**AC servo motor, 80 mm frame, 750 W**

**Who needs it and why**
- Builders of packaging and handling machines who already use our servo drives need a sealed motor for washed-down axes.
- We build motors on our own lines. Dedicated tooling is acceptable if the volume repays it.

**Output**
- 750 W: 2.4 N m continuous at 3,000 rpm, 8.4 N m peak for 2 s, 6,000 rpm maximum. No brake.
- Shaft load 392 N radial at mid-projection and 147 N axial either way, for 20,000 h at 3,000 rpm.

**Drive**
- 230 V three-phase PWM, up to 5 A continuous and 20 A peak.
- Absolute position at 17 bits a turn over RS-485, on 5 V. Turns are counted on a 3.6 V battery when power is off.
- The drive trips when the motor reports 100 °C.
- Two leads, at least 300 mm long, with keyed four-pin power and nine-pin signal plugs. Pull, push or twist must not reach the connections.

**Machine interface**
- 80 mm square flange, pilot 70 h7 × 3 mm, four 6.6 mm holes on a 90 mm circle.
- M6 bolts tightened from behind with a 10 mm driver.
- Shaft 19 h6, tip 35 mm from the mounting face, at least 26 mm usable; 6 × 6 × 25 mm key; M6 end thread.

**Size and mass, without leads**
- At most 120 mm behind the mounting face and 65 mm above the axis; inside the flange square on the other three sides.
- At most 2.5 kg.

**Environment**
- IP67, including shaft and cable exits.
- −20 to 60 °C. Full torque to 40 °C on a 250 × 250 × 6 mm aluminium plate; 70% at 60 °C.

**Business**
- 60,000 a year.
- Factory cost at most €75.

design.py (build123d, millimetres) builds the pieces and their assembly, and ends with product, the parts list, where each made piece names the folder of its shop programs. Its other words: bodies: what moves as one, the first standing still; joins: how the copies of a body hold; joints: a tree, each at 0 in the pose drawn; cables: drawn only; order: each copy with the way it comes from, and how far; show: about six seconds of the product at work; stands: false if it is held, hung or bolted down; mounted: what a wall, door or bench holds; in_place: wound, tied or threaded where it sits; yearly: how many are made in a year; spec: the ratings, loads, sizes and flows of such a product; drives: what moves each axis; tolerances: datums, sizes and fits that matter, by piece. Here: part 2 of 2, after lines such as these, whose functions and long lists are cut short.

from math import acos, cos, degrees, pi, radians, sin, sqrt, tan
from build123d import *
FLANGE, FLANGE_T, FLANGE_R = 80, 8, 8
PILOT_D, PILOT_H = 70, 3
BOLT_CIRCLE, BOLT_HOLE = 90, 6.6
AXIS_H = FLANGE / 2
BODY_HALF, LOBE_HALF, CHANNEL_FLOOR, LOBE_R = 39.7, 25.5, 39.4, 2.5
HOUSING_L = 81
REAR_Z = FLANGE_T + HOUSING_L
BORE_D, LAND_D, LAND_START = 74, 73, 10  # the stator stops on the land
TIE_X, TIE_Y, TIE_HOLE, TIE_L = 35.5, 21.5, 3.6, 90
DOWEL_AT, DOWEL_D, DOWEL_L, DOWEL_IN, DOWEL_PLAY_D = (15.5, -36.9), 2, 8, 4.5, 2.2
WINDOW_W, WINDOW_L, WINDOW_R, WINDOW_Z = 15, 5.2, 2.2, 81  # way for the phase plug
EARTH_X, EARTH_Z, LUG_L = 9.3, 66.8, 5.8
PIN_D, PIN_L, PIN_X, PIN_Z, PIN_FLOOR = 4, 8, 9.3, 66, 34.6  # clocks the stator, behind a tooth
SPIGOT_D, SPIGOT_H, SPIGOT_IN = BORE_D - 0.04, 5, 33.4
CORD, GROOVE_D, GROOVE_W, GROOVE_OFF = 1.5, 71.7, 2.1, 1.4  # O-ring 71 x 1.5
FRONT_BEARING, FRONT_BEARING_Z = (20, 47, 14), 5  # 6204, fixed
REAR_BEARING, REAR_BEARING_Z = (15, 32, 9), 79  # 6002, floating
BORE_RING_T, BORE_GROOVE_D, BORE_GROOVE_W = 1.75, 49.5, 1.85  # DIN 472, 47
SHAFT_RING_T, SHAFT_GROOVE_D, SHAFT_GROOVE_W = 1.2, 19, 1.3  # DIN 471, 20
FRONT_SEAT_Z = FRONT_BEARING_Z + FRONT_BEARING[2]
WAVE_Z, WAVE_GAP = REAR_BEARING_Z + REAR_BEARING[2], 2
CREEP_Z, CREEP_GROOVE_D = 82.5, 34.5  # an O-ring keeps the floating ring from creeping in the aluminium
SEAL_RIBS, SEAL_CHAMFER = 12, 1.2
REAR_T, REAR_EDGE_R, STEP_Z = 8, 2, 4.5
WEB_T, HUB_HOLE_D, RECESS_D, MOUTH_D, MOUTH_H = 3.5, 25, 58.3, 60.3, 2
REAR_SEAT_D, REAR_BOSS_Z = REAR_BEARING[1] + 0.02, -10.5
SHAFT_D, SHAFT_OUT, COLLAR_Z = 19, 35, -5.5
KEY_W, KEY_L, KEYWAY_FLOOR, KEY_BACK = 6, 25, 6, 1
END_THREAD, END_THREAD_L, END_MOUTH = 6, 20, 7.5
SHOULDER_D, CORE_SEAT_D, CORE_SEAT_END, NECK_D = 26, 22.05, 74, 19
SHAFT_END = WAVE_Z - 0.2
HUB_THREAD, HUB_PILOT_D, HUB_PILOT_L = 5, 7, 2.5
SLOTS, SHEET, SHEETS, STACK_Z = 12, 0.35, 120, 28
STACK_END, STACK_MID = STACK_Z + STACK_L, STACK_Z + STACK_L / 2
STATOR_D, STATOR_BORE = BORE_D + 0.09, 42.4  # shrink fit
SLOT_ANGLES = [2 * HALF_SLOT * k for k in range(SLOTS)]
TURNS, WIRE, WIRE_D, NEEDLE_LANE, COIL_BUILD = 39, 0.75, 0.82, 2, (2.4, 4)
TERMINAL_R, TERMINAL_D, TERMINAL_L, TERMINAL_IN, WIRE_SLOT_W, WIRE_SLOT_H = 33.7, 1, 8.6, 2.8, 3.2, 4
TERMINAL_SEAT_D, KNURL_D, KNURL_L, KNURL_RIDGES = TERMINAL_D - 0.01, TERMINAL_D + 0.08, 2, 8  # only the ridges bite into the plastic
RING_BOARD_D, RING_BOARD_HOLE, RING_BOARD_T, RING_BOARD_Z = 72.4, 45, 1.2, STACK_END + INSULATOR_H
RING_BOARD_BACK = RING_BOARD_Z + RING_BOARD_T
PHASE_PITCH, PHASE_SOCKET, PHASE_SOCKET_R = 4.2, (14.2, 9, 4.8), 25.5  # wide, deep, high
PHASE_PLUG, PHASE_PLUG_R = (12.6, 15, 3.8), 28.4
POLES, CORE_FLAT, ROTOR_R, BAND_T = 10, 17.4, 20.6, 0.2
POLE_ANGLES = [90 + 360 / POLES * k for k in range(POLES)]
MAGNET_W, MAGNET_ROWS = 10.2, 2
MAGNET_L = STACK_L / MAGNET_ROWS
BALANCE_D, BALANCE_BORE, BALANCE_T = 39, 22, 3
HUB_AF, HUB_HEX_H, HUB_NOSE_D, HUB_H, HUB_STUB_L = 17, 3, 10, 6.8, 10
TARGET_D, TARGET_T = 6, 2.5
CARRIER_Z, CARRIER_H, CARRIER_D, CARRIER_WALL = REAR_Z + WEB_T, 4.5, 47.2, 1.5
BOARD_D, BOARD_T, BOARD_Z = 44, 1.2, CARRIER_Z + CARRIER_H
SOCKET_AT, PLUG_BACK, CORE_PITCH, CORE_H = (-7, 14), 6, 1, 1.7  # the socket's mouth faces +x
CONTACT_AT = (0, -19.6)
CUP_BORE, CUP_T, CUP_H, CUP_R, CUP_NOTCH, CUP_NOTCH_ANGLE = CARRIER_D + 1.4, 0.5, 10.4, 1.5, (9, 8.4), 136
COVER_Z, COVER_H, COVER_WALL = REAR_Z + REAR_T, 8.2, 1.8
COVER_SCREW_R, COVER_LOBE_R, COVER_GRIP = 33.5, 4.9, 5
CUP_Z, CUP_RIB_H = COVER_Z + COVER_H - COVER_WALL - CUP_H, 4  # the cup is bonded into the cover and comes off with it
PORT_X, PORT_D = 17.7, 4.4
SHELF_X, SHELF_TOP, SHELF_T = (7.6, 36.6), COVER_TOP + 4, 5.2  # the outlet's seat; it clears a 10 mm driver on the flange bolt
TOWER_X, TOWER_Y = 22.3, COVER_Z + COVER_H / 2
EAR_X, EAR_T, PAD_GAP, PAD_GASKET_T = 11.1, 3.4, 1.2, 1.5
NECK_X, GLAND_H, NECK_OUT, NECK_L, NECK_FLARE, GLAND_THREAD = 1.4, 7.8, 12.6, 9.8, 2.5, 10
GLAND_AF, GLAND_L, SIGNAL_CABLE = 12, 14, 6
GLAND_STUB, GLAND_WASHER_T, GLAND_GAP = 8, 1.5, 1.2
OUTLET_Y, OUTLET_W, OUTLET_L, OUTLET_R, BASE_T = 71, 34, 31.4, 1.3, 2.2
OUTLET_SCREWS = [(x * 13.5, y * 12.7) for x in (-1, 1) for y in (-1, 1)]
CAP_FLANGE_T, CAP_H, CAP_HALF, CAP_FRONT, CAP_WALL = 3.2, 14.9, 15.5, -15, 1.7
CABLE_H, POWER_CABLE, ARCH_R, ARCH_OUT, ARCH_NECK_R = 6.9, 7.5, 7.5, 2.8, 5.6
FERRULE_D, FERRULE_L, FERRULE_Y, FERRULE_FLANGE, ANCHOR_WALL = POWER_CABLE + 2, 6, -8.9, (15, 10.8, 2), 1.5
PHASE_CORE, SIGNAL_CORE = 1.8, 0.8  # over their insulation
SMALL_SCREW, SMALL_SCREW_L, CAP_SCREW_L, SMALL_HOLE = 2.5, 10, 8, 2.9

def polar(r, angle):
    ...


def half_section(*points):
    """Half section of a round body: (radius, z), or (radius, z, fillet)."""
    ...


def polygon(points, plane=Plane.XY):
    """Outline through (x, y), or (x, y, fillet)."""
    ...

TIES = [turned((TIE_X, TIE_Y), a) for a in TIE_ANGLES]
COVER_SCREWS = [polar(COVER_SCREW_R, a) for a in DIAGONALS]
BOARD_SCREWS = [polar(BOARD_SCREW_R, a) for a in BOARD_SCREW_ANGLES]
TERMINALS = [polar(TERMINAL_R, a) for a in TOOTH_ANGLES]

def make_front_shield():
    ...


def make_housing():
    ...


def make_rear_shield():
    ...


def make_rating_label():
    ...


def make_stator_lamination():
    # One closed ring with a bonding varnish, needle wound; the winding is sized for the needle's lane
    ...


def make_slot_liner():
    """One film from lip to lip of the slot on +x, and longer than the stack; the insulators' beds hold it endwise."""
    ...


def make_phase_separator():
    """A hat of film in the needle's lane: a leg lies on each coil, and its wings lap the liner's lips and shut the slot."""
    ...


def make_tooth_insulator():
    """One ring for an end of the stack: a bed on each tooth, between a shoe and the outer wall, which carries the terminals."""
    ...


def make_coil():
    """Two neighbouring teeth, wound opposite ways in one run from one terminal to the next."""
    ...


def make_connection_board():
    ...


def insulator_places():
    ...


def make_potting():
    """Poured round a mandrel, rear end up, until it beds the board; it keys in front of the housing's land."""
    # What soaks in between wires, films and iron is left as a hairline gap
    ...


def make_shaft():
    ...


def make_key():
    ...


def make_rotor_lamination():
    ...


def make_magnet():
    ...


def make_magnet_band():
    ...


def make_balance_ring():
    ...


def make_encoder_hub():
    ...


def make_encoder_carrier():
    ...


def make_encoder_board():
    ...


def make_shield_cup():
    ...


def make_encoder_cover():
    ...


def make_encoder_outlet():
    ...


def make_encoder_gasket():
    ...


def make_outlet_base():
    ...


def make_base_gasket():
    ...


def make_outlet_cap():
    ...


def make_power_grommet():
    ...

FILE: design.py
# ---------------------------------------------------------------- bought parts


def make_oil_seal():
    lip, outer, back = FRONT_BEARING[0] / 2 - 0.15, FRONT_BEARING[1] / 2 + 0.1, FRONT_BEARING_Z - BORE_RING_T
    with BuildPart() as seal:
        revolve(half_section((outer - 0.4, back), (outer, back - 0.6), (outer, -1.7), (22.2, -1.7, 0.3), (21.9, 1.2), (16.2, 1.2), (15.9, -2, 0.5),
                             (14.7, -2, 0.3), (14.3, -1.1), (12.5, -1.1), (11.5, -2.7, 0.4), (lip, -2.9), (lip, -2.3), (11, -1.2), (11, 0.6),
                             (lip, 1.6), (lip, 1.9), (11, 2.8), (12.6, 2.8), (12.6, 0.4), (14.4, 0.4), (14.4, back)), Axis.Z)
        with BuildSketch(Plane.XY.offset(1.3)):
            with PolarLocations(19, SEAL_RIBS):
                Rectangle(6.8, 1.5)
        extrude(amount=-1.3)
    return seal.part


def bearing_ring(size, outer):
    bore, outside, width = size
    race = (bore + 0.32 * (outside - bore)) / 2
    with BuildPart() as ring:
        a, b = (race + 0.3, outside / 2) if outer else (bore / 2, race)
        revolve(half_section((a, 0), (b, 0), (b, width), (a, width)), Axis.Z)
        chamfer(ring.edges().filter_by(GeomType.CIRCLE).group_by(SortBy.RADIUS)[-1 if outer else 0], 0.3)
    return ring.part


def make_bore_ring():
    r = BORE_GROOVE_D / 2
    with BuildPart() as ring:
        with BuildSketch():
            Circle(r)
            with Locations((0, 1)):
                Circle(r - 3.4, mode=Mode.SUBTRACT)
            with Locations((-6.5, r - 4.3), (6.5, r - 4.3)):
                Circle(3)
                Circle(1.25, mode=Mode.SUBTRACT)
            with Locations((0, r)):
                Rectangle(7.5, 16, mode=Mode.SUBTRACT)
        extrude(amount=BORE_RING_T)
    return ring.part


def make_shaft_ring():
    r = SHAFT_GROOVE_D / 2
    with BuildPart() as ring:
        with BuildSketch():
            with Locations((0, -0.6)):
                Circle(r + 2)
            with Locations((-2.7, r + 1.7), (2.7, r + 1.7)):
                Circle(2)
                Circle(1, mode=Mode.SUBTRACT)
            Circle(r, mode=Mode.SUBTRACT)
            with Locations((0, r)):
                Rectangle(1.6, 10, mode=Mode.SUBTRACT)
        extrude(amount=SHAFT_RING_T)
    return ring.part


def make_wave_spring():
    """Three waves, drawn 0.2 higher than the gap that they press in."""
    strip = 0.41
    swing = (WAVE_GAP + 0.2 - strip) / 2
    edge = lambda r: Edge.make_spline([Vector(*polar(r, a), swing * (1 + cos(radians(3 * a))) - 0.1) for a in range(0, 360, 15)], periodic=True)
    with BuildPart() as spring:
        extrude(Face.make_surface_from_curves(edge(12.5), edge(REAR_BEARING[1] / 2 - 0.15)), strip, dir=(0, 0, 1))
    return spring.part


def o_ring(bore):
    with BuildPart() as ring:
        Torus((bore + CORD) / 2, CORD / 2)
    return ring.part


def pin(d, length):
    with BuildPart() as part:
        Cylinder(d / 2, length, align=(Align.CENTER, Align.CENTER, Align.MIN))
        chamfer(part.edges().filter_by(GeomType.CIRCLE), 0.2)
    return part.part


def make_coil_terminal():
    with BuildPart() as terminal:
        add(pin(TERMINAL_D, TERMINAL_L))
        with BuildSketch(Plane.XY.offset((TERMINAL_IN - KNURL_L) / 2)):
            with PolarLocations(KNURL_D / 2, KNURL_RIDGES):
                add(polygon([(0, 0), (-0.1, 0.08), (-0.1, -0.08)]))
        extrude(amount=KNURL_L)
    return terminal.part


def pan_screw(d, length, head_d, head_h, point=0.3):
    with BuildPart() as screw:
        revolve(half_section((0, -length), (d / 2 - min(point, 0.4 * d), -length), (d / 2, point - length), (d / 2, 0), (head_d / 2, 0),
                             (head_d / 2, head_h, 0.6 * head_h), (0, head_h)), Axis.Z)
        with BuildSketch(Plane.XY.offset(head_h)):
            Rectangle(0.55 * head_d, 0.13 * head_d)
            Rectangle(0.13 * head_d, 0.55 * head_d)
        extrude(amount=-0.6 * head_h, mode=Mode.SUBTRACT)
    return screw.part


def make_tie_screw():
    with BuildPart() as screw:
        revolve(half_section((0, -TIE_L), (1.15, -TIE_L), (1.5, 0.35 - TIE_L), (1.5, 0), (2.75, 0), (2.75, 3, 0.3), (0, 3)), Axis.Z)
        with BuildSketch(Plane.XY.offset(3)):
            RegularPolygon(1.25, 6, major_radius=False)
        extrude(amount=-1.6, mode=Mode.SUBTRACT)
    return screw.part


def make_earth_lug():
    with BuildPart() as lug:
        with BuildSketch():
            Circle(2.75)
            Rectangle(3, 5, align=(Align.CENTER, Align.MIN))
            Circle(1.6, mode=Mode.SUBTRACT)
        extrude(amount=0.8)
        with BuildSketch(Plane.XZ.offset(-LUG_L)):
            with Locations((0, 1.6)):
                Circle(1.6)
                Circle(PHASE_CORE / 2, mode=Mode.SUBTRACT)
        extrude(amount=2.7)
    return lug.part


def make_cable_ferrule():
    with BuildPart() as ferrule:
        with BuildSketch():
            RectangleRounded(*FERRULE_FLANGE[:2], 1)
        extrude(amount=FERRULE_FLANGE[2])
        Cylinder(FERRULE_D / 2, FERRULE_L, align=(Align.CENTER, Align.CENTER, Align.MIN))
        Hole(POWER_CABLE / 2)
    return ferrule.part


def make_phase_plug(play=0):
    """Its nose lies on y = 0 and its cores leave toward +y; a bevel on one corner keys it."""
    half, length, high = PHASE_PLUG[0] / 2 + play, PHASE_PLUG[1], PHASE_PLUG[2] / 2
    with BuildPart() as plug:
        extrude(polygon([(-half, -high), (half, -high), (half, high - 1), (half - 1, high), (-half, high)], Plane.XZ), length, dir=(0, 1, 0))
        chamfer(plug.faces().sort_by(Axis.Y)[0].edges(), 0.4)
    return plug.part


def make_phase_socket():
    """A surface-mounted header; its back lies on y = 0 and its mouth faces +y."""
    with BuildPart() as socket:
        Box(*PHASE_SOCKET, align=(Align.CENTER, Align.MIN, Align.MIN))
        with GridLocations(PHASE_PITCH, 0, 3, 1):
            Box(1.1, 1.7, 0.6, align=(Align.CENTER, Align.MAX, Align.MIN))  # solder tails
        with Locations((0, PHASE_PLUG_R - PHASE_SOCKET_R, PHASE_SOCKET[2] / 2)):
            add(make_phase_plug(-0.02), mode=Mode.SUBTRACT)  # its ribs grip the plug
    return socket.part


def make_cup_contact():
    """A spring finger, drawn 0.2 into the cup's floor."""
    top, strip = CUP_Z + CUP_H - CUP_T - BOARD_Z - BOARD_T + 0.2, 0.12
    with BuildPart() as contact:
        with BuildSketch(Plane.XZ):
            with BuildLine():
                FilletPolyline((2.5, strip / 2), (-3, strip / 2), (1.6, top + 0.06), (2.8, top - 1.2), radius=0.5)
            trace(line_width=strip)
        extrude(amount=1, dir=(0, 1, 0), both=True)
    return contact.part


def plain_ring(bore, outside, height):
    with BuildPart() as part:
        with BuildSketch():
            Circle(outside / 2)
            Circle(bore / 2, mode=Mode.SUBTRACT)
        extrude(amount=height)
    return part.part


def make_cable_gland():
    r, corner = GLAND_THREAD / 2, GLAND_AF / sqrt(3)
    with BuildPart() as gland:
        with BuildSketch():
            RegularPolygon(GLAND_AF / 2, 6, major_radius=False, rotation=30)
        extrude(amount=GLAND_L)
        revolve(half_section((0, 0), (corner - 0.9, 0), (corner + 0.1, 0.6), (corner + 0.1, GLAND_L - 2.5), (4.6, GLAND_L), (0, GLAND_L)),
                Axis.Z, mode=Mode.INTERSECT)
        Cylinder(r, GLAND_STUB, align=(Align.CENTER, Align.CENTER, Align.MAX))
        Hole(SIGNAL_CABLE / 2)
    return gland.part


def make_board_socket():
    """Molex Pico-Clasp side-entry header; its mouth faces +x."""
    with BuildPart() as socket:
        with Locations((0.8, 0, 0)):
            Box(5.35, 9, 3.3, align=(Align.CENTER, Align.CENTER, Align.MIN))
        with Locations((1.7, 0, CORE_H)):
            Box(3.6, 7.8, 2.2, mode=Mode.SUBTRACT)
    return socket.part


def make_board_plug():
    with BuildPart() as plug:
        with Locations((1.7, 0, CORE_H)):
            Box(3.6, 7.84, 2.2)  # its ribs grip in the socket
        with Locations((PLUG_BACK, 0, CORE_H)):
            Box(PLUG_BACK - 3.5, 8, 2.8, align=(Align.MAX, Align.CENTER, Align.CENTER))
    return plug.part


def lead_plug(ways):
    """A square, keyed plug at 4.14 pitch with a latch; the lead enters at y = 0."""
    side = 4.14 * ways + 1.5
    with BuildPart() as plug:
        Box(side, 23.7, side, align=(Align.CENTER, Align.MAX, Align.MIN))
        fillet(plug.edges().filter_by(Axis.Y), 0.8)
        with BuildSketch(Plane.XZ.offset(23.7)):
            with Locations((0, side / 2)):
                with GridLocations(4.14, 4.14, ways, ways):
                    RectangleRounded(3.4, 3.4, 0.8)
        extrude(amount=-9, mode=Mode.SUBTRACT)
        extrude(polygon([(-22, side), (-19, side + 1.6), (-17, side + 1.6), (-17, side)], Plane.YZ), 2, both=True)
    return plug.part


# ---------------------------------------------------------------- the motor

TOP_Z = AXIS_H + BODY_HALF
CAP_Z = TOP_Z + BASE_T
TOWER_Z = AXIS_H + SHELF_TOP
GLAND_X, GLAND_Y, GLAND_Z = TOWER_X + NECK_X, TOWER_Y - COVER_H / 2 - NECK_L - GLAND_GAP, TOWER_Z + GLAND_H
CABLE_END_Y, CABLE_Z = OUTLET_Y + FERRULE_Y + FERRULE_L, CAP_Z + CABLE_H
POWER_PLUG_AT, SIGNAL_PLUG_AT = (56, 108, 0), (73, 112, 0)  # the leads' ends


def at(z, angle=0, xy=(0, 0)):
    """A place on the shaft's axis, so far behind the mounting face."""
    return Plane(origin=(0, 0, AXIS_H), x_dir=(-1, 0, 0), z_dir=(0, 1, 0)).location * Location((*xy, z), (0, 0, angle))


def spot(x, y, z):
    """The same for a point."""
    return [-x, z, AXIS_H + y]


if __name__ == "__main__":
    stator_lamination, rotor_lamination = make_stator_lamination(), make_rotor_lamination()
    insulator, liner, separator, coil = make_tooth_insulator(), make_slot_liner(), make_phase_separator(), make_coil()
    magnet, balance_ring, tie_screw, dowel = make_magnet(), make_balance_ring(), make_tie_screw(), pin(DOWEL_D, DOWEL_L)
    shield_ring, small_screw, tapping_screw = o_ring(71), pan_screw(SMALL_SCREW, SMALL_SCREW_L, 5, 2.1), pan_screw(2.2, 9.5, 4.2, 1.8, 1.75)
    cap_screw, terminal = pan_screw(SMALL_SCREW, CAP_SCREW_L, 5, 2.1), make_coil_terminal()
    groove_mid, socket_place = GROOVE_OFF + GROOVE_W / 2, at(BOARD_Z + BOARD_T, 0, SOCKET_AT)
    assembly = Compound(children=[
        at(0) * make_front_shield(),  # Front shield-1
        at(FLANGE_T) * make_housing(),  # Housing-1
        at(REAR_Z) * make_rear_shield(),  # Rear shield-1
        *[at(z) * shield_ring for z in (FLANGE_T + groove_mid, REAR_Z - groove_mid)],  # Shield O-ring
        *[at(z, 0, DOWEL_AT) * dowel for z in (FLANGE_T - DOWEL_IN, REAR_Z + DOWEL_IN - DOWEL_L)],  # Dowel
        *[at(REAR_Z + STEP_Z, 0, xy) * tie_screw for xy in TIES],  # Tie screw, thread lock
        Location((BODY_HALF, STACK_MID, AXIS_H), (90, 90, 0)) * make_rating_label(),  # Rating label-1
        *[at(STACK_Z + SHEET * k) * stator_lamination for k in range(SHEETS)],  # Stator lamination
        Location((PIN_X, PIN_Z, AXIS_H + PIN_FLOOR)) * pin(PIN_D + 0.06, PIN_L),  # Stator pin-1
        *[at(STACK_MID, a) * liner for a in SLOT_ANGLES],  # Slot liner
        *[at(0) * place * insulator for place in insulator_places()],  # Tooth insulator
        *[at(STACK_END + WIRE_SLOT_H - TERMINAL_IN, 0, xy) * terminal for xy in TERMINALS],  # Coil terminal
        *[at(STACK_MID, a) * coil for a in SLOT_ANGLES[1::2]],  # Stator coil
        *[at(STACK_MID, a) * separator for a in SLOT_ANGLES],  # Phase separator
        at(RING_BOARD_Z) * make_connection_board(),  # Connection board-1
        at(RING_BOARD_BACK, 0, (0, PHASE_SOCKET_R)) * make_phase_socket(),  # Phase socket-1
        at(WINDOW_Z, 0, (0, PHASE_PLUG_R)) * make_phase_plug(),  # Phase plug-1
        at(0) * make_potting(),  # Potting-1
        at(0) * make_shaft(),  # Shaft-1
        at(KEY_BACK - SHAFT_OUT, 0, (0, KEYWAY_FLOOR)) * make_key(),  # Key-1
        *[at(STACK_Z + SHEET * k) * rotor_lamination for k in range(SHEETS)],  # Rotor lamination
        *[at(STACK_Z + MAGNET_L * row, a) * magnet for row in range(MAGNET_ROWS) for a in POLE_ANGLES],  # Rotor magnet
        at(STACK_Z) * make_magnet_band(),  # Magnet band-1
        *[at(z) * balance_ring for z in (STACK_Z - BALANCE_T, STACK_END)],  # Balance ring
        at(FRONT_BEARING_Z) * bearing_ring(FRONT_BEARING, True),  # Front bearing outer ring-1
        at(FRONT_BEARING_Z) * bearing_ring(FRONT_BEARING, False),  # Front bearing inner ring-1
        at(REAR_BEARING_Z) * bearing_ring(REAR_BEARING, True),  # Rear bearing outer ring-1
        at(REAR_BEARING_Z) * bearing_ring(REAR_BEARING, False),  # Rear bearing inner ring-1
        at(FRONT_BEARING_Z - BORE_RING_T) * make_bore_ring(),  # Bore circlip-1
        at(FRONT_BEARING_Z - SHAFT_RING_T) * make_shaft_ring(),  # Shaft circlip-1
        at(CREEP_Z + GROOVE_W / 2) * o_ring(31.5),  # Creep O-ring-1
        at(WAVE_Z) * make_wave_spring(),  # Wave spring-1
        at(0) * make_oil_seal(),  # Oil seal-1
        at(WAVE_Z) * make_encoder_hub(),  # Encoder hub-1
        at(WAVE_Z + HUB_H - TARGET_T) * pin(TARGET_D, TARGET_T),  # Encoder magnet-1
        at(CARRIER_Z) * make_encoder_carrier(),  # Encoder carrier-1
        at(BOARD_Z) * make_encoder_board(),  # Encoder board-1
        *[at(BOARD_Z + BOARD_T, 0, xy) * small_screw for xy in BOARD_SCREWS],  # Board screw, thread lock
        socket_place * make_board_socket(),  # Board socket-1
        socket_place * make_board_plug(),  # Board plug-1
        at(BOARD_Z + BOARD_T, 0, CONTACT_AT) * make_cup_contact(),  # Cup contact-1
        at(CUP_Z, CUP_NOTCH_ANGLE) * make_shield_cup(),  # Shield cup-1
        at(COVER_Z - MOUTH_H / 2) * o_ring(57.5),  # Cover O-ring-1
        at(COVER_Z) * make_encoder_cover(),  # Encoder cover-1
        *[at(COVER_Z + COVER_GRIP, 0, xy) * small_screw for xy in COVER_SCREWS],  # Cover screw, thread lock
        Location((TOWER_X, TOWER_Y, TOWER_Z)) * make_encoder_gasket(),  # Encoder gasket-1
        Location((TOWER_X, TOWER_Y, TOWER_Z)) * make_encoder_outlet(),  # Encoder outlet-1
        *[Location((TOWER_X + x, TOWER_Y, TOWER_Z + PAD_GAP + EAR_T)) * tapping_screw for x in (-EAR_X, EAR_X)],  # Outlet screw
        Location((GLAND_X, GLAND_Y + GLAND_WASHER_T, GLAND_Z), (90, 0, 0)) * plain_ring(GLAND_THREAD, 12.5, GLAND_WASHER_T),  # Gland washer-1
        Location((GLAND_X, GLAND_Y, GLAND_Z), (90, 0, 0)) * make_cable_gland(),  # Cable gland-1
        Location((-EARTH_X, EARTH_Z, TOP_Z)) * make_earth_lug(),  # Earth lug-1
        Location((-EARTH_X, EARTH_Z, TOP_Z + 0.8)) * pan_screw(3, 4, 5.6, 2.4),  # Earth screw-1
        Location((0, OUTLET_Y, TOP_Z)) * make_base_gasket(),  # Base gasket-1
        Location((0, OUTLET_Y, TOP_Z)) * make_outlet_base(),  # Outlet base-1
        Location((0, OUTLET_Y, CAP_Z)) * make_power_grommet(),  # Power grommet-1
        Location((0, OUTLET_Y + FERRULE_Y, CABLE_Z), (-90, 0, 0)) * make_cable_ferrule(),  # Cable ferrule-1
        Location((0, OUTLET_Y, CAP_Z)) * make_outlet_cap(),  # Outlet cap-1
        *[Location((x, OUTLET_Y + y, CAP_Z + CAP_FLANGE_T)) * cap_screw for x, y in OUTLET_SCREWS],  # Cap screw, thread lock
        Location(POWER_PLUG_AT) * lead_plug(2),  # Power plug-1
        Location(SIGNAL_PLUG_AT) * lead_plug(3),  # Encoder plug-1
    ])


def copies(piece, count, first=1):
    return [f"{piece}-{k}" for k in range(first, first + count)]


def put(names, way, travel):
    return {"put": [names] if isinstance(names, str) else names, "from": way, "travel": travel}


def made(folder, material, finish):
    return {"folder": folder, "material": material, "finish": finish}


def bought(name, material, finish, grams, **more):
    return {"bought": name, "material": material, "finish": finish, "grams": grams, **more}


def lead(d, finish, *points):
    return {"d": d, "finish": finish, "through": [["frame", *p] if isinstance(p, tuple) else ["frame", p] for p in points]}


def phase_core(colour, way):
    """From the jacket's end, in a quarter circle of three diameters' radius, down into the phase plug."""
    top, x = AXIS_H + PHASE_PLUG_R + PHASE_PLUG[1], way * PHASE_PITCH
    r = CABLE_Z - top + (way == 0) * 1.4
    bend = [[x * (1 - 0.3 * (a / 90) ** 2), WINDOW_Z - r + polar(r, a)[0], top + polar(r, a)[1]] for a in (90, 60, 30)]
    return lead(PHASE_CORE, colour, ([way * 1.4, CABLE_END_Y, top + r], REAR), *bend, ([x, WINDOW_Z, top], DOWN))


def earth_core():
    """From the jacket's end, in a half circle, back into the lug."""
    start, end = Vector(0, EARTH_Z + LUG_L, CABLE_Z - 1.4), Vector(-EARTH_X, EARTH_Z + LUG_L, TOP_Z + 1.6)
    middle, r = (start + end) / 2, (start - end).length / 2
    bend = [list(middle + (start - middle) * polar(1, a)[0] + Vector(0, polar(r, a)[1], 0)) for a in range(0, 180, 30)]
    return lead(PHASE_CORE, "#8db51e plastic", ([0, CABLE_END_Y, start.Z], REAR), *bend, (list(end), FRONT))


def encoder_core(colour, k):
    """From the jacket's end, down the cover's port, and three quarters round over the board to its pin: 90 mm of service loop."""
    u, v = polar(SIGNAL_CORE * (k != 3), 60 * (k - (k > 3)))
    x, r, face = SOCKET_AT[0] + PLUG_BACK, SOCKET_AT[1] + CORE_PITCH * (k - 3), BOARD_Z + BOARD_T
    loop = [spot(x + polar(r, a)[0], polar(r, a)[1], face + 2 * CORE_H) for a in range(180, 421, 30)]
    return lead(SIGNAL_CORE, colour + " plastic", ([GLAND_X + u, GLAND_Y + GLAND_STUB + 1, GLAND_Z + v], REAR),
                [GLAND_X - 1.5 + u, TOWER_Y - 1.5 + v, GLAND_Z - 1.5 + v], [PORT_X + 1.8 + u, TOWER_Y + v, TOWER_Z + 3],
                ([PORT_X + u, TOWER_Y + v, TOWER_Z - 2], DOWN), (spot(-PORT_X - u, 24, TOWER_Y + v), DOWN), spot(-PORT_X - u, 17, face + CORE_H + v),
                *loop, (spot(x, r, face + CORE_H), [1, 0, 0]))


FRONT, REAR, UP, DOWN = [0, -1, 0], [0, 1, 0], [0, 0, 1], [0, 0, -1]
STATOR, CORE = copies("Stator lamination", SHEETS), copies("Rotor lamination", SHEETS)
COILS, INSULATORS, COIL_TERMINALS = copies("Stator coil", SLOTS // 2), copies("Tooth insulator", 2), copies("Coil terminal", SLOTS)
LINERS, SEPARATORS = copies("Slot liner", SLOTS), copies("Phase separator", SLOTS)
MAGNETS = copies("Rotor magnet", POLES * MAGNET_ROWS)
PBT, BLACK = "PBT-GF30 V0", "#1c1c1e plastic"
SMALL = f"ISO7045 M{SMALL_SCREW}x{SMALL_SCREW_L}"

product = {
    "name": "AC servo motor, 80 mm frame, 750 W",
    "yearly": 60000,
    "pieces": {
        "Front shield": made("front_shield", "aluminium A380", "aluminium"),
        "Housing": made("housing", "aluminium 6063-T6", "#141416 paint"),
        "Rear shield": made("rear_shield", "aluminium A380", "#141416 paint"),
        "Rating label": made("rating_label", "PET", "grey plastic"),
        "Stator lamination": made("stator_lamination", "electrical steel M270-35A", "steel"),
        "Tooth insulator": made("tooth_insulator", PBT, "#e6dcc3 plastic"),
        "Slot liner": made("slot_liner", "PET", "white plastic"),
        "Phase separator": made("phase_separator", "PET", "white plastic"),
        "Connection board": made("connection_board", "FR4", "green plastic"),
        "Shaft": made("shaft", "steel C45", "steel"),
        "Rotor lamination": made("rotor_lamination", "electrical steel M270-35A", "steel"),
        "Balance ring": made("balance_ring", "brass C260", "brass"),
        "Encoder hub": {**made("encoder_hub", "brass C360", "brass"),
                        "threads": [{"male": True, "d": HUB_THREAD, "pitch": 0.8, "from": [0, 0, -HUB_STUB_L], "to": [0, 0, -HUB_PILOT_L - 1.8]}]},
        "Encoder carrier": made("encoder_carrier", PBT, BLACK),
        "Encoder board": made("encoder_board", "FR4", "green plastic"),
        "Shield cup": made("shield_cup", "steel DC01", "zinc steel"),
        "Encoder cover": made("encoder_cover", PBT, BLACK),
        "Encoder gasket": made("encoder_gasket", "rubber NBR", "black rubber"),
        "Encoder outlet": made("encoder_outlet", PBT, BLACK),
        "Base gasket": made("base_gasket", "rubber FKM", "black rubber"),
        "Outlet base": made("outlet_base", PBT, BLACK),
        "Power grommet": made("power_grommet", "rubber NBR", "black rubber"),
        "Outlet cap": made("outlet_cap", PBT, BLACK),
        # Only the wire is bought; each pair of coils is wound on its teeth, and drawn as one solid
        "Stator coil": bought(f"enamelled copper winding wire {WIRE} mm, class H, 2 x {TURNS} turns", "copper", "copper", 36),
        "Coil terminal": bought(f"tinned terminal pin {TERMINAL_D} x {TERMINAL_L} with a knurled foot", "brass C260", "tin", 0.06),
        "Potting": bought("epoxy potting resin, mineral filled, class F, poured under vacuum", "resin", "#3a3630 plastic", 60),
        "Phase socket": bought(f"keyed side-entry board header, 3 pins at {PHASE_PITCH}, 600 V 9 A, 130 C", "PPS-GF40", BLACK, 1),
        "Phase plug": bought(f"keyed crimp plug, 3 ways at {PHASE_PITCH}, 600 V 9 A, 130 C", "PPS-GF40", "#e6dcc3 plastic", 1.2),
        "Rotor magnet": bought("neodymium magnet N42SH, bread loaf 10.2 x 3.2 x 21", "steel", "nickel", 4.8),
        "Magnet band": bought("aramid yarn in epoxy resin", "PA6", "#c9a63c plastic", 1.5),
        "Encoder magnet": {"bought": f"MAGNET {TARGET_D}x{TARGET_T}"},  # N35SH, 150 C, magnetised across its diameter
        "Key": bought("parallel key DIN 6885 6 x 6 x 25, one end round", "steel C45", "steel", 7),
        # Both bearings have non-contact seals on both sides (2RZ) and polyurea grease for 150 C; only the oil seal rubs
        "Front bearing outer ring": bought("ball bearing 6204-2RZ", "steel", "steel", 72),
        "Front bearing inner ring": bought("ball bearing 6204-2RZ", "steel", "steel", 34),
        "Rear bearing outer ring": bought("ball bearing 6002-2RZ", "steel", "steel", 20),
        "Rear bearing inner ring": bought("ball bearing 6002-2RZ", "steel", "steel", 10),
        "Bore circlip": bought("circlip DIN 472 47 x 1.75", "spring steel", "blackened steel", 7, flexible=True),
        "Shaft circlip": bought("circlip DIN 471 20 x 1.2", "spring steel", "blackened steel", 1.3, flexible=True),
        "Wave spring": bought("bearing preload wave spring for a 32 bore, 0.41 thick, free height 3.8, 89 N at 2", "spring steel", "steel", 1, flexible=True),
        "Oil seal": bought("rotary shaft seal 20 x 47 x 5 with dust lip, steel insert", "rubber FKM", "black rubber", 12),
        "Shield O-ring": {"bought": "ORING 71x1.5", "material": "rubber FKM"},
        "Creep O-ring": {"bought": "ORING 31.5x1.5", "material": "rubber FKM"},
        "Cover O-ring": {"bought": "ORING 57.5x1.5", "material": "rubber FKM"},
        "Stator pin": bought(f"grooved pin ISO 8740 {PIN_D} x {PIN_L}", "steel", "steel", 0.8),
        "Dowel": {"bought": f"ISO2338 {DOWEL_D}x{DOWEL_L}"},
        "Tie screw, thread lock": bought(f"motor through bolt M3 x {TIE_L}, socket head, class 10.9", "steel", "blackened steel", 5.4,
                                         threads=[{"male": True, "d": 3, "pitch": 0.5, "from": [0, 0, 18 - TIE_L], "to": [0, 0, -TIE_L]}]),
        "Board screw, thread lock": {"bought": SMALL},
        "Cover screw, thread lock": {"bought": SMALL, "finish": "blackened steel"},
        "Cap screw, thread lock": {"bought": f"ISO7045 M{SMALL_SCREW}x{CAP_SCREW_L}", "finish": "blackened steel"},  # without washers
        "Outlet screw": {"bought": "TAPPING 2.2x9.5", "finish": "blackened steel"},
        "Earth screw": {"bought": "ISO7045 M3x4"},
        "Earth lug": bought("toothed ring terminal M3 for 0.75 mm2, tinned", "copper", "tin", 0.27),
        "Cable ferrule": bought(f"crimp flange and ferrule for a {POWER_CABLE} mm jacket, hexagon crimped", "brass C260", "tin", 2.9),
        "Gland washer": bought("sealing washer for an M10 gland, 10 x 12.5 x 1.5", "rubber NBR", "black rubber", 0.1),
        "Cable gland": bought("cable gland M10 x 1 for a 6 mm cable, IP68", "PA6", BLACK, 2,
                              threads=[{"male": True, "d": GLAND_THREAD, "pitch": 1, "from": [0, 0, 0], "to": [0, 0, -GLAND_STUB]}]),
        "Board socket": bought("socket Molex Pico-Clasp 202396-0707, 7 pins, 50 V 1 A, 105 C", "PA6", "white plastic", 0.2),

        "Board plug": bought("keyed plug Molex Pico-Clasp 501330-0700, 7 pins, 50 V 1 A, 105 C", "PA6", "white plastic", 0.1),
        "Cup contact": bought("surface-mount earthing spring finger 5.5 x 2, free height 5.5", "phosphor bronze", "gold", 0.03, flexible=True),
        "Power plug": bought("keyed power plug, 4 pins at 4.14, 600 V 9 A", "PA6", "white plastic", 3),
        "Encoder plug": bought("keyed signal plug, 9 pins at 4.14", "PA6", "white plastic", 5),
    },
    "bodies": {
        "frame": ["Front shield-1", "Housing-1", "Rear shield-1"],
        "rotor": ["Shaft-1", "Key-1", *CORE, *MAGNETS, "Magnet band-1", *copies("Balance ring", 2), "Front bearing inner ring-1",
                  "Rear bearing inner ring-1", "Shaft circlip-1", "Encoder hub-1", "Encoder magnet-1"],
    },
    "joins": [
        # Both stacks are bonded by their varnish
        *[[a, b, "glue"] for stack in (STATOR, CORE) for a, b in zip(stack, stack[1:])],
        *[[part, "Housing-1", "press"] for part in (*STATOR, "Stator pin-1")],  # the housing is shrunk on hot
        *[[terminal, INSULATORS[1], "press"] for terminal in COIL_TERMINALS],
        *[[terminal, part, "solder"] for k, terminal in enumerate(COIL_TERMINALS) for part in (COILS[k // 2], "Connection board-1")],
        ["Phase socket-1", "Connection board-1", "solder"], ["Phase plug-1", "Phase socket-1", "press"],
        # The resin bonds all that it wets, and soaks through the coils to the liners
        *[[part, "Potting-1", "glue"] for part in ("Housing-1", "Connection board-1", *INSULATORS, *COILS, *SEPARATORS)],
        *[[liner, COILS[k // 2], "glue"] for k, liner in enumerate(LINERS)],
        *[[CORE[k], "Shaft-1", "glue"] for k in (0, SHEETS // 2, -1)],
        *[[magnet, f"Balance ring-{k // POLES + 1}", "glue"] for k, magnet in enumerate(MAGNETS)],
        *[[magnet, "Magnet band-1", "glue"] for magnet in MAGNETS],
        *[[part, "Shaft-1", "press"] for part in ("Key-1", *copies("Balance ring", 2), "Front bearing inner ring-1", "Rear bearing inner ring-1")],
        # The fixed ring is a transition fit, held between its shoulder and a circlip
        ["Front bearing outer ring-1", "Front shield-1", "press"], ["Oil seal-1", "Front shield-1", "press"],
        ["Bore circlip-1", "Front shield-1", "snap"], ["Shaft circlip-1", "Shaft-1", "snap"],
        ["Rear bearing outer ring-1", "Creep O-ring-1", "press"],  # it can't turn, but slides along the axis against the wave spring
        ["Dowel-1", "Front shield-1", "press"], ["Dowel-2", "Rear shield-1", "press"],
        ["Encoder hub-1", "Shaft-1", "glue"],  # retaining compound locks its thread and pilot
        ["Encoder magnet-1", "Encoder hub-1", "glue"], ["Shield cup-1", "Encoder cover-1", "glue"],
        ["Board socket-1", "Encoder board-1", "solder"], ["Board plug-1", "Board socket-1", "press"], ["Cup contact-1", "Encoder board-1", "solder"],
        ["Rating label-1", "Housing-1", "glue"],
    ],
    "joints": [{"name": "shaft", "type": "hinge", "on": "frame", "moves": "rotor", "at": [0, 0, AXIS_H], "axis": FRONT}],
    # 0.56 N m/A when warm and 0.72 ohm a phase: 91 W of loss at the rated point. That rating holds in air to 40 C on a black 250 x 250 x 6 aluminium plate
    # (housing 94 C, winding 106 C, encoder 92 C); at 60 C the drive allows 70% of it, and it trips on the encoder's thermistor at 100 C.
    "drives": [{"joint": "shaft", "by": ["Stator coil-2", "Rotor magnet-1"], "rated": 2.4, "peak": 8.4, "speed": 36000, "brake": False}],
    # Rails, all from the servo drive, which also holds the mains fuse, the overcurrent and overload trips and safe torque off:
    #   U, V, W: 230 V three-phase PWM, 4.5 A rated, 17 A peak for 2 s. Power plug, power lead (105 C), phase plug and socket, connection board,
    #     two pairs of coils a phase, star point.
    #   Earth: power plug, green-yellow core, earth lug and its own screw in the housing.
    #   5 V, 0.1 A and 3.6 V backup: encoder plug, encoder lead, board socket. Angle and temperature return on its RS-485 pair.
    #     Their 0 V is insulated from the frame.
    #   Screen: encoder plug, the lead's braid, its sleeved drain wire, pin 7, the board's screws and the frame; a spring finger earths the cup.
    "cables": [
        lead(POWER_CABLE, "black rubber", ([0, CABLE_END_Y, CABLE_Z], FRONT), ([0, 52.5, CABLE_Z], FRONT), [0, 37, 97], [0, 25, 112], [0, 18, 126],
             ([0, 15, 145], UP), [10, 29, 165], [45, 70, 163], [58, 85, 136], [58, 95, 104], [57, 112, 82], [55, 133, 50], [56, 130, 14],
             ([POWER_PLUG_AT[0], POWER_PLUG_AT[1], 4.9], FRONT)),
        lead(SIGNAL_CABLE, "black rubber", ([GLAND_X, GLAND_Y + GLAND_STUB + 1, GLAND_Z], FRONT), ([GLAND_X, GLAND_Y - GLAND_L, GLAND_Z], FRONT), [22, 57, 97],
             [19, 43, 111], [18, 32, 126], ([18, 26, 146], UP), [27, 39, 165], [56, 78, 163], [68, 94, 136], [67, 106, 104], [67, 122, 82],
             [70, 139, 50], [73, 134, 16], ([SIGNAL_PLUG_AT[0], SIGNAL_PLUG_AT[1], 7], FRONT)),
        *[phase_core(colour, way) for colour, way in (("red plastic", -1), ("white plastic", 0), ("black plastic", 1))],
        earth_core(),
        *[encoder_core(colour, k) for k, colour in enumerate(("blue", "white", "grey", "brown", "black", "red", "green"))],
    ],
    "order": [
        {"put": ["Housing-1"]},
        {"group": "stator", "steps": [
            {"put": [STATOR[0]]}, *[put(sheet, REAR, 2) for sheet in STATOR[1:]],
            put(LINERS, REAR, 50), put(INSULATORS[0], FRONT, 10), put(INSULATORS[1], REAR, 10), put(COIL_TERMINALS, REAR, 10),
            *[{"put": [coil], "in_place": "wound"} for coil in COILS], put(SEPARATORS, REAR, 60),
            # Every joint is soldered on the board's open face, and tested, before the stator goes into the housing
            {"group": "connection", "steps": [{"put": ["Connection board-1"]}, put("Phase socket-1", REAR, 8)]}, put("@connection", REAR, 10)]},
        put("@stator", REAR, 75), put("Stator pin-1", UP, 10), {"put": ["Potting-1"], "in_place": "poured"},
        # The power lead comes finished from the bench: grommet threaded on, ferrule, lug and both plugs crimped
        put("Base gasket-1", UP, 10), put("Outlet base-1", UP, 10),
        {"group": "power lead", "steps": [{"put": ["Power grommet-1"]}, put("Cable ferrule-1", REAR, 10)]},
        put("@power lead", UP, 15), put("Phase plug-1", UP, 20), put("Earth lug-1", UP, 15), put("Earth screw-1", UP, 20),
        put("Outlet cap-1", UP, 25), put(copies("Cap screw, thread lock", 4), UP, 25),
        {"group": "rotor", "steps": [
            {"put": ["Shaft-1"]}, put("Balance ring-1", REAR, 65),
            {"group": "core", "steps": [{"put": [CORE[0]]}, *[put(sheet, REAR, 2) for sheet in CORE[1:]]]}, put("@core", REAR, 60),
            put(MAGNETS[:POLES], REAR, 60), put(MAGNETS[POLES:], REAR, 40), put("Balance ring-2", REAR, 20),
            {"put": ["Magnet band-1"], "in_place": "wound"}, put(["Rear bearing inner ring-1", "Rear bearing outer ring-1"], REAR, 15),
            {"group": "front end", "steps": [
                {"put": ["Front shield-1"]}, put("Dowel-1", REAR, 20), put("Shield O-ring-1", REAR, 15),
                put(["Front bearing outer ring-1", "Front bearing inner ring-1"], FRONT, 25), put("Bore circlip-1", FRONT, 15)]},
            put("@front end", FRONT, 60), put("Shaft circlip-1", FRONT, 45)]},
        put("@rotor", FRONT, 90),
        {"group": "rear end", "steps": [
            {"put": ["Rear shield-1"]}, put("Dowel-2", FRONT, 20), put("Shield O-ring-2", FRONT, 12), put("Wave spring-1", FRONT, 15),
            put("Creep O-ring-1", FRONT, 10)]},
        put("@rear end", REAR, 20), put(copies("Tie screw, thread lock", 4), REAR, 100),
        {"group": "hub", "steps": [{"put": ["Encoder hub-1"]}, put("Encoder magnet-1", REAR, 6)]},
        put("@hub", REAR, 25), put("Encoder carrier-1", REAR, 12),
        {"group": "encoder", "steps": [{"put": ["Encoder board-1"]}, put(["Board socket-1", "Cup contact-1"], REAR, 6)]},
        put("@encoder", REAR, 10), put(copies("Board screw, thread lock", 3), REAR, 15),
        # The gland is tightened on the lead while the outlet is loose on the bench; the cores then go through the cover and into their plug
        {"group": "cover", "steps": [
            {"put": ["Encoder cover-1"]}, put("Shield cup-1", FRONT, 12), put("Cover O-ring-1", FRONT, 8), put("Encoder gasket-1", UP, 10),
            {"group": "outlet", "steps": [{"put": ["Encoder outlet-1"]}, put("Gland washer-1", FRONT, 5), put("Cable gland-1", FRONT, 10)]},
            put("@outlet", UP, 15), put(copies("Outlet screw", 2), UP, 25)]},
        # The service loop lets the cover stand 70 mm off while the plug goes in
        put("Board plug-1", [-1, 0, 0], 4),
        put("@cover", REAR, 35), put(copies("Cover screw, thread lock", 4), REAR, 15),
        put("Oil seal-1", FRONT, 45), put("Key-1", UP, 10), put("Rating label-1", [1, 0, 0], 5),
        put(["Power plug-1", "Encoder plug-1"], UP, 20),
    ],
    "show": [{"move": {"shaft": 90}, "seconds": 0.7}, {"move": {"shaft": 180}, "seconds": 0.7},
             {"move": {"shaft": 1080}, "seconds": 2.4}, {"move": {"shaft": 0}, "seconds": 2.2}],
    "tolerances": {
        # Pilot and shaft end to IEC 60072-1; the journals are drawn at the top of k5, the fixed seat is K7, the floating one G6
        "Front shield": {"datums": [[PILOT_D / 2 + 2, 0, 0], [PILOT_D / 2, 0, -1], [*DOWEL_AT, FLANGE_T - 2]],
                         "features": [{"at": [PILOT_D / 2, 0, -1], "size": "h7", "ra": 1.6},
                                      {"at": [0, 0, FRONT_SEAT_Z - 5], "d": FRONT_BEARING[1], "size": [-0.018, 0.007], "position": 0.03, "ra": 0.8},
                                      {"at": [SPIGOT_D / 2, 0, FLANGE_T + 0.7], "size": "h6", "position": 0.03, "ra": 1.6}]},
        # The housing's bore is M7: 0.01 to 0.06 clear on the spigots, and 0.09 to 0.16 tight on the stator, which it grips up to 127 C
        "Housing": {"datums": [[0, BODY_HALF - 1, 0], [BORE_D / 2, 0, 4]],
                    "features": [{"at": [BORE_D / 2, 0, 4], "size": [-0.03, 0], "ra": 1.6},
                                 {"at": [BORE_D / 2, 0, STACK_MID - FLANGE_T], "size": [-0.03, 0], "position": 0.03, "ra": 1.6},
                                 {"at": [0, BODY_HALF - 1, HOUSING_L], "place": 0.05}]},
        "Stator lamination": {"features": [{"at": [STATOR_D / 2, 0, SHEET / 2], "size": [0, 0.04]}]},
        "Shaft": {"general": "ISO 2768-mK", "datums": [[FRONT_BEARING[0] / 2, 0, FRONT_SEAT_Z - 5], [SHOULDER_D / 2 - 1.5, 0, FRONT_SEAT_Z]],
                  "features": [{"at": [SHAFT_D / 2, 0, -SHAFT_OUT / 2], "size": "h6", "position": 0.02, "ra": 0.8},
                               {"at": [FRONT_BEARING[0] / 2, 0, FRONT_SEAT_Z - 5], "size": "h5", "ra": 0.4},
                               {"at": [CORE_SEAT_D / 2, 0, STACK_MID], "size": "h5"},
                               {"at": [REAR_BEARING[0] / 2, 0, SHAFT_END - 4], "size": "h5", "position": 0.02, "ra": 0.4}]},
        "Balance ring": {"features": [{"at": [0, 0, BALANCE_T / 2], "d": BALANCE_BORE, "size": "H6"}]},
        "Rear shield": {"datums": [[0, BODY_HALF - 1, 0], [SPIGOT_D / 2, 0, -0.7]],
                        "features": [{"at": [SPIGOT_D / 2, 0, -0.7], "size": "h6", "ra": 1.6},
                                     {"at": [0, 0, WAVE_Z - REAR_Z - 1], "d": REAR_SEAT_D, "size": [-0.011, 0.005], "position": 0.03, "ra": 0.8}]},
    },
    "stands": False,
    "mounted": ["Front shield-1"],
    "spec": {
        "grams": 2200,
        "volts": 230, "watts": 750, "ip": 67, "rpm": 6000, "celsius": [-20, 60],  # derated above 40 C; IP67 leaves out the plugs at the leads' ends
        "mates": [["Front shield-1", f"PCD {BOLT_CIRCLE}"], ["Shaft-1", f"M{END_THREAD}"]],
        "loads": [{"on": "Shaft-1", "newtons": 392, "way": DOWN, "at": [0, -SHAFT_OUT / 2, AXIS_H]},
                  {"on": "Shaft-1", "newtons": 147, "way": REAR, "at": [0, -SHAFT_OUT, AXIS_H]},
                  {"joint": "shaft", "newton_metres": 8.4}],
    },
}
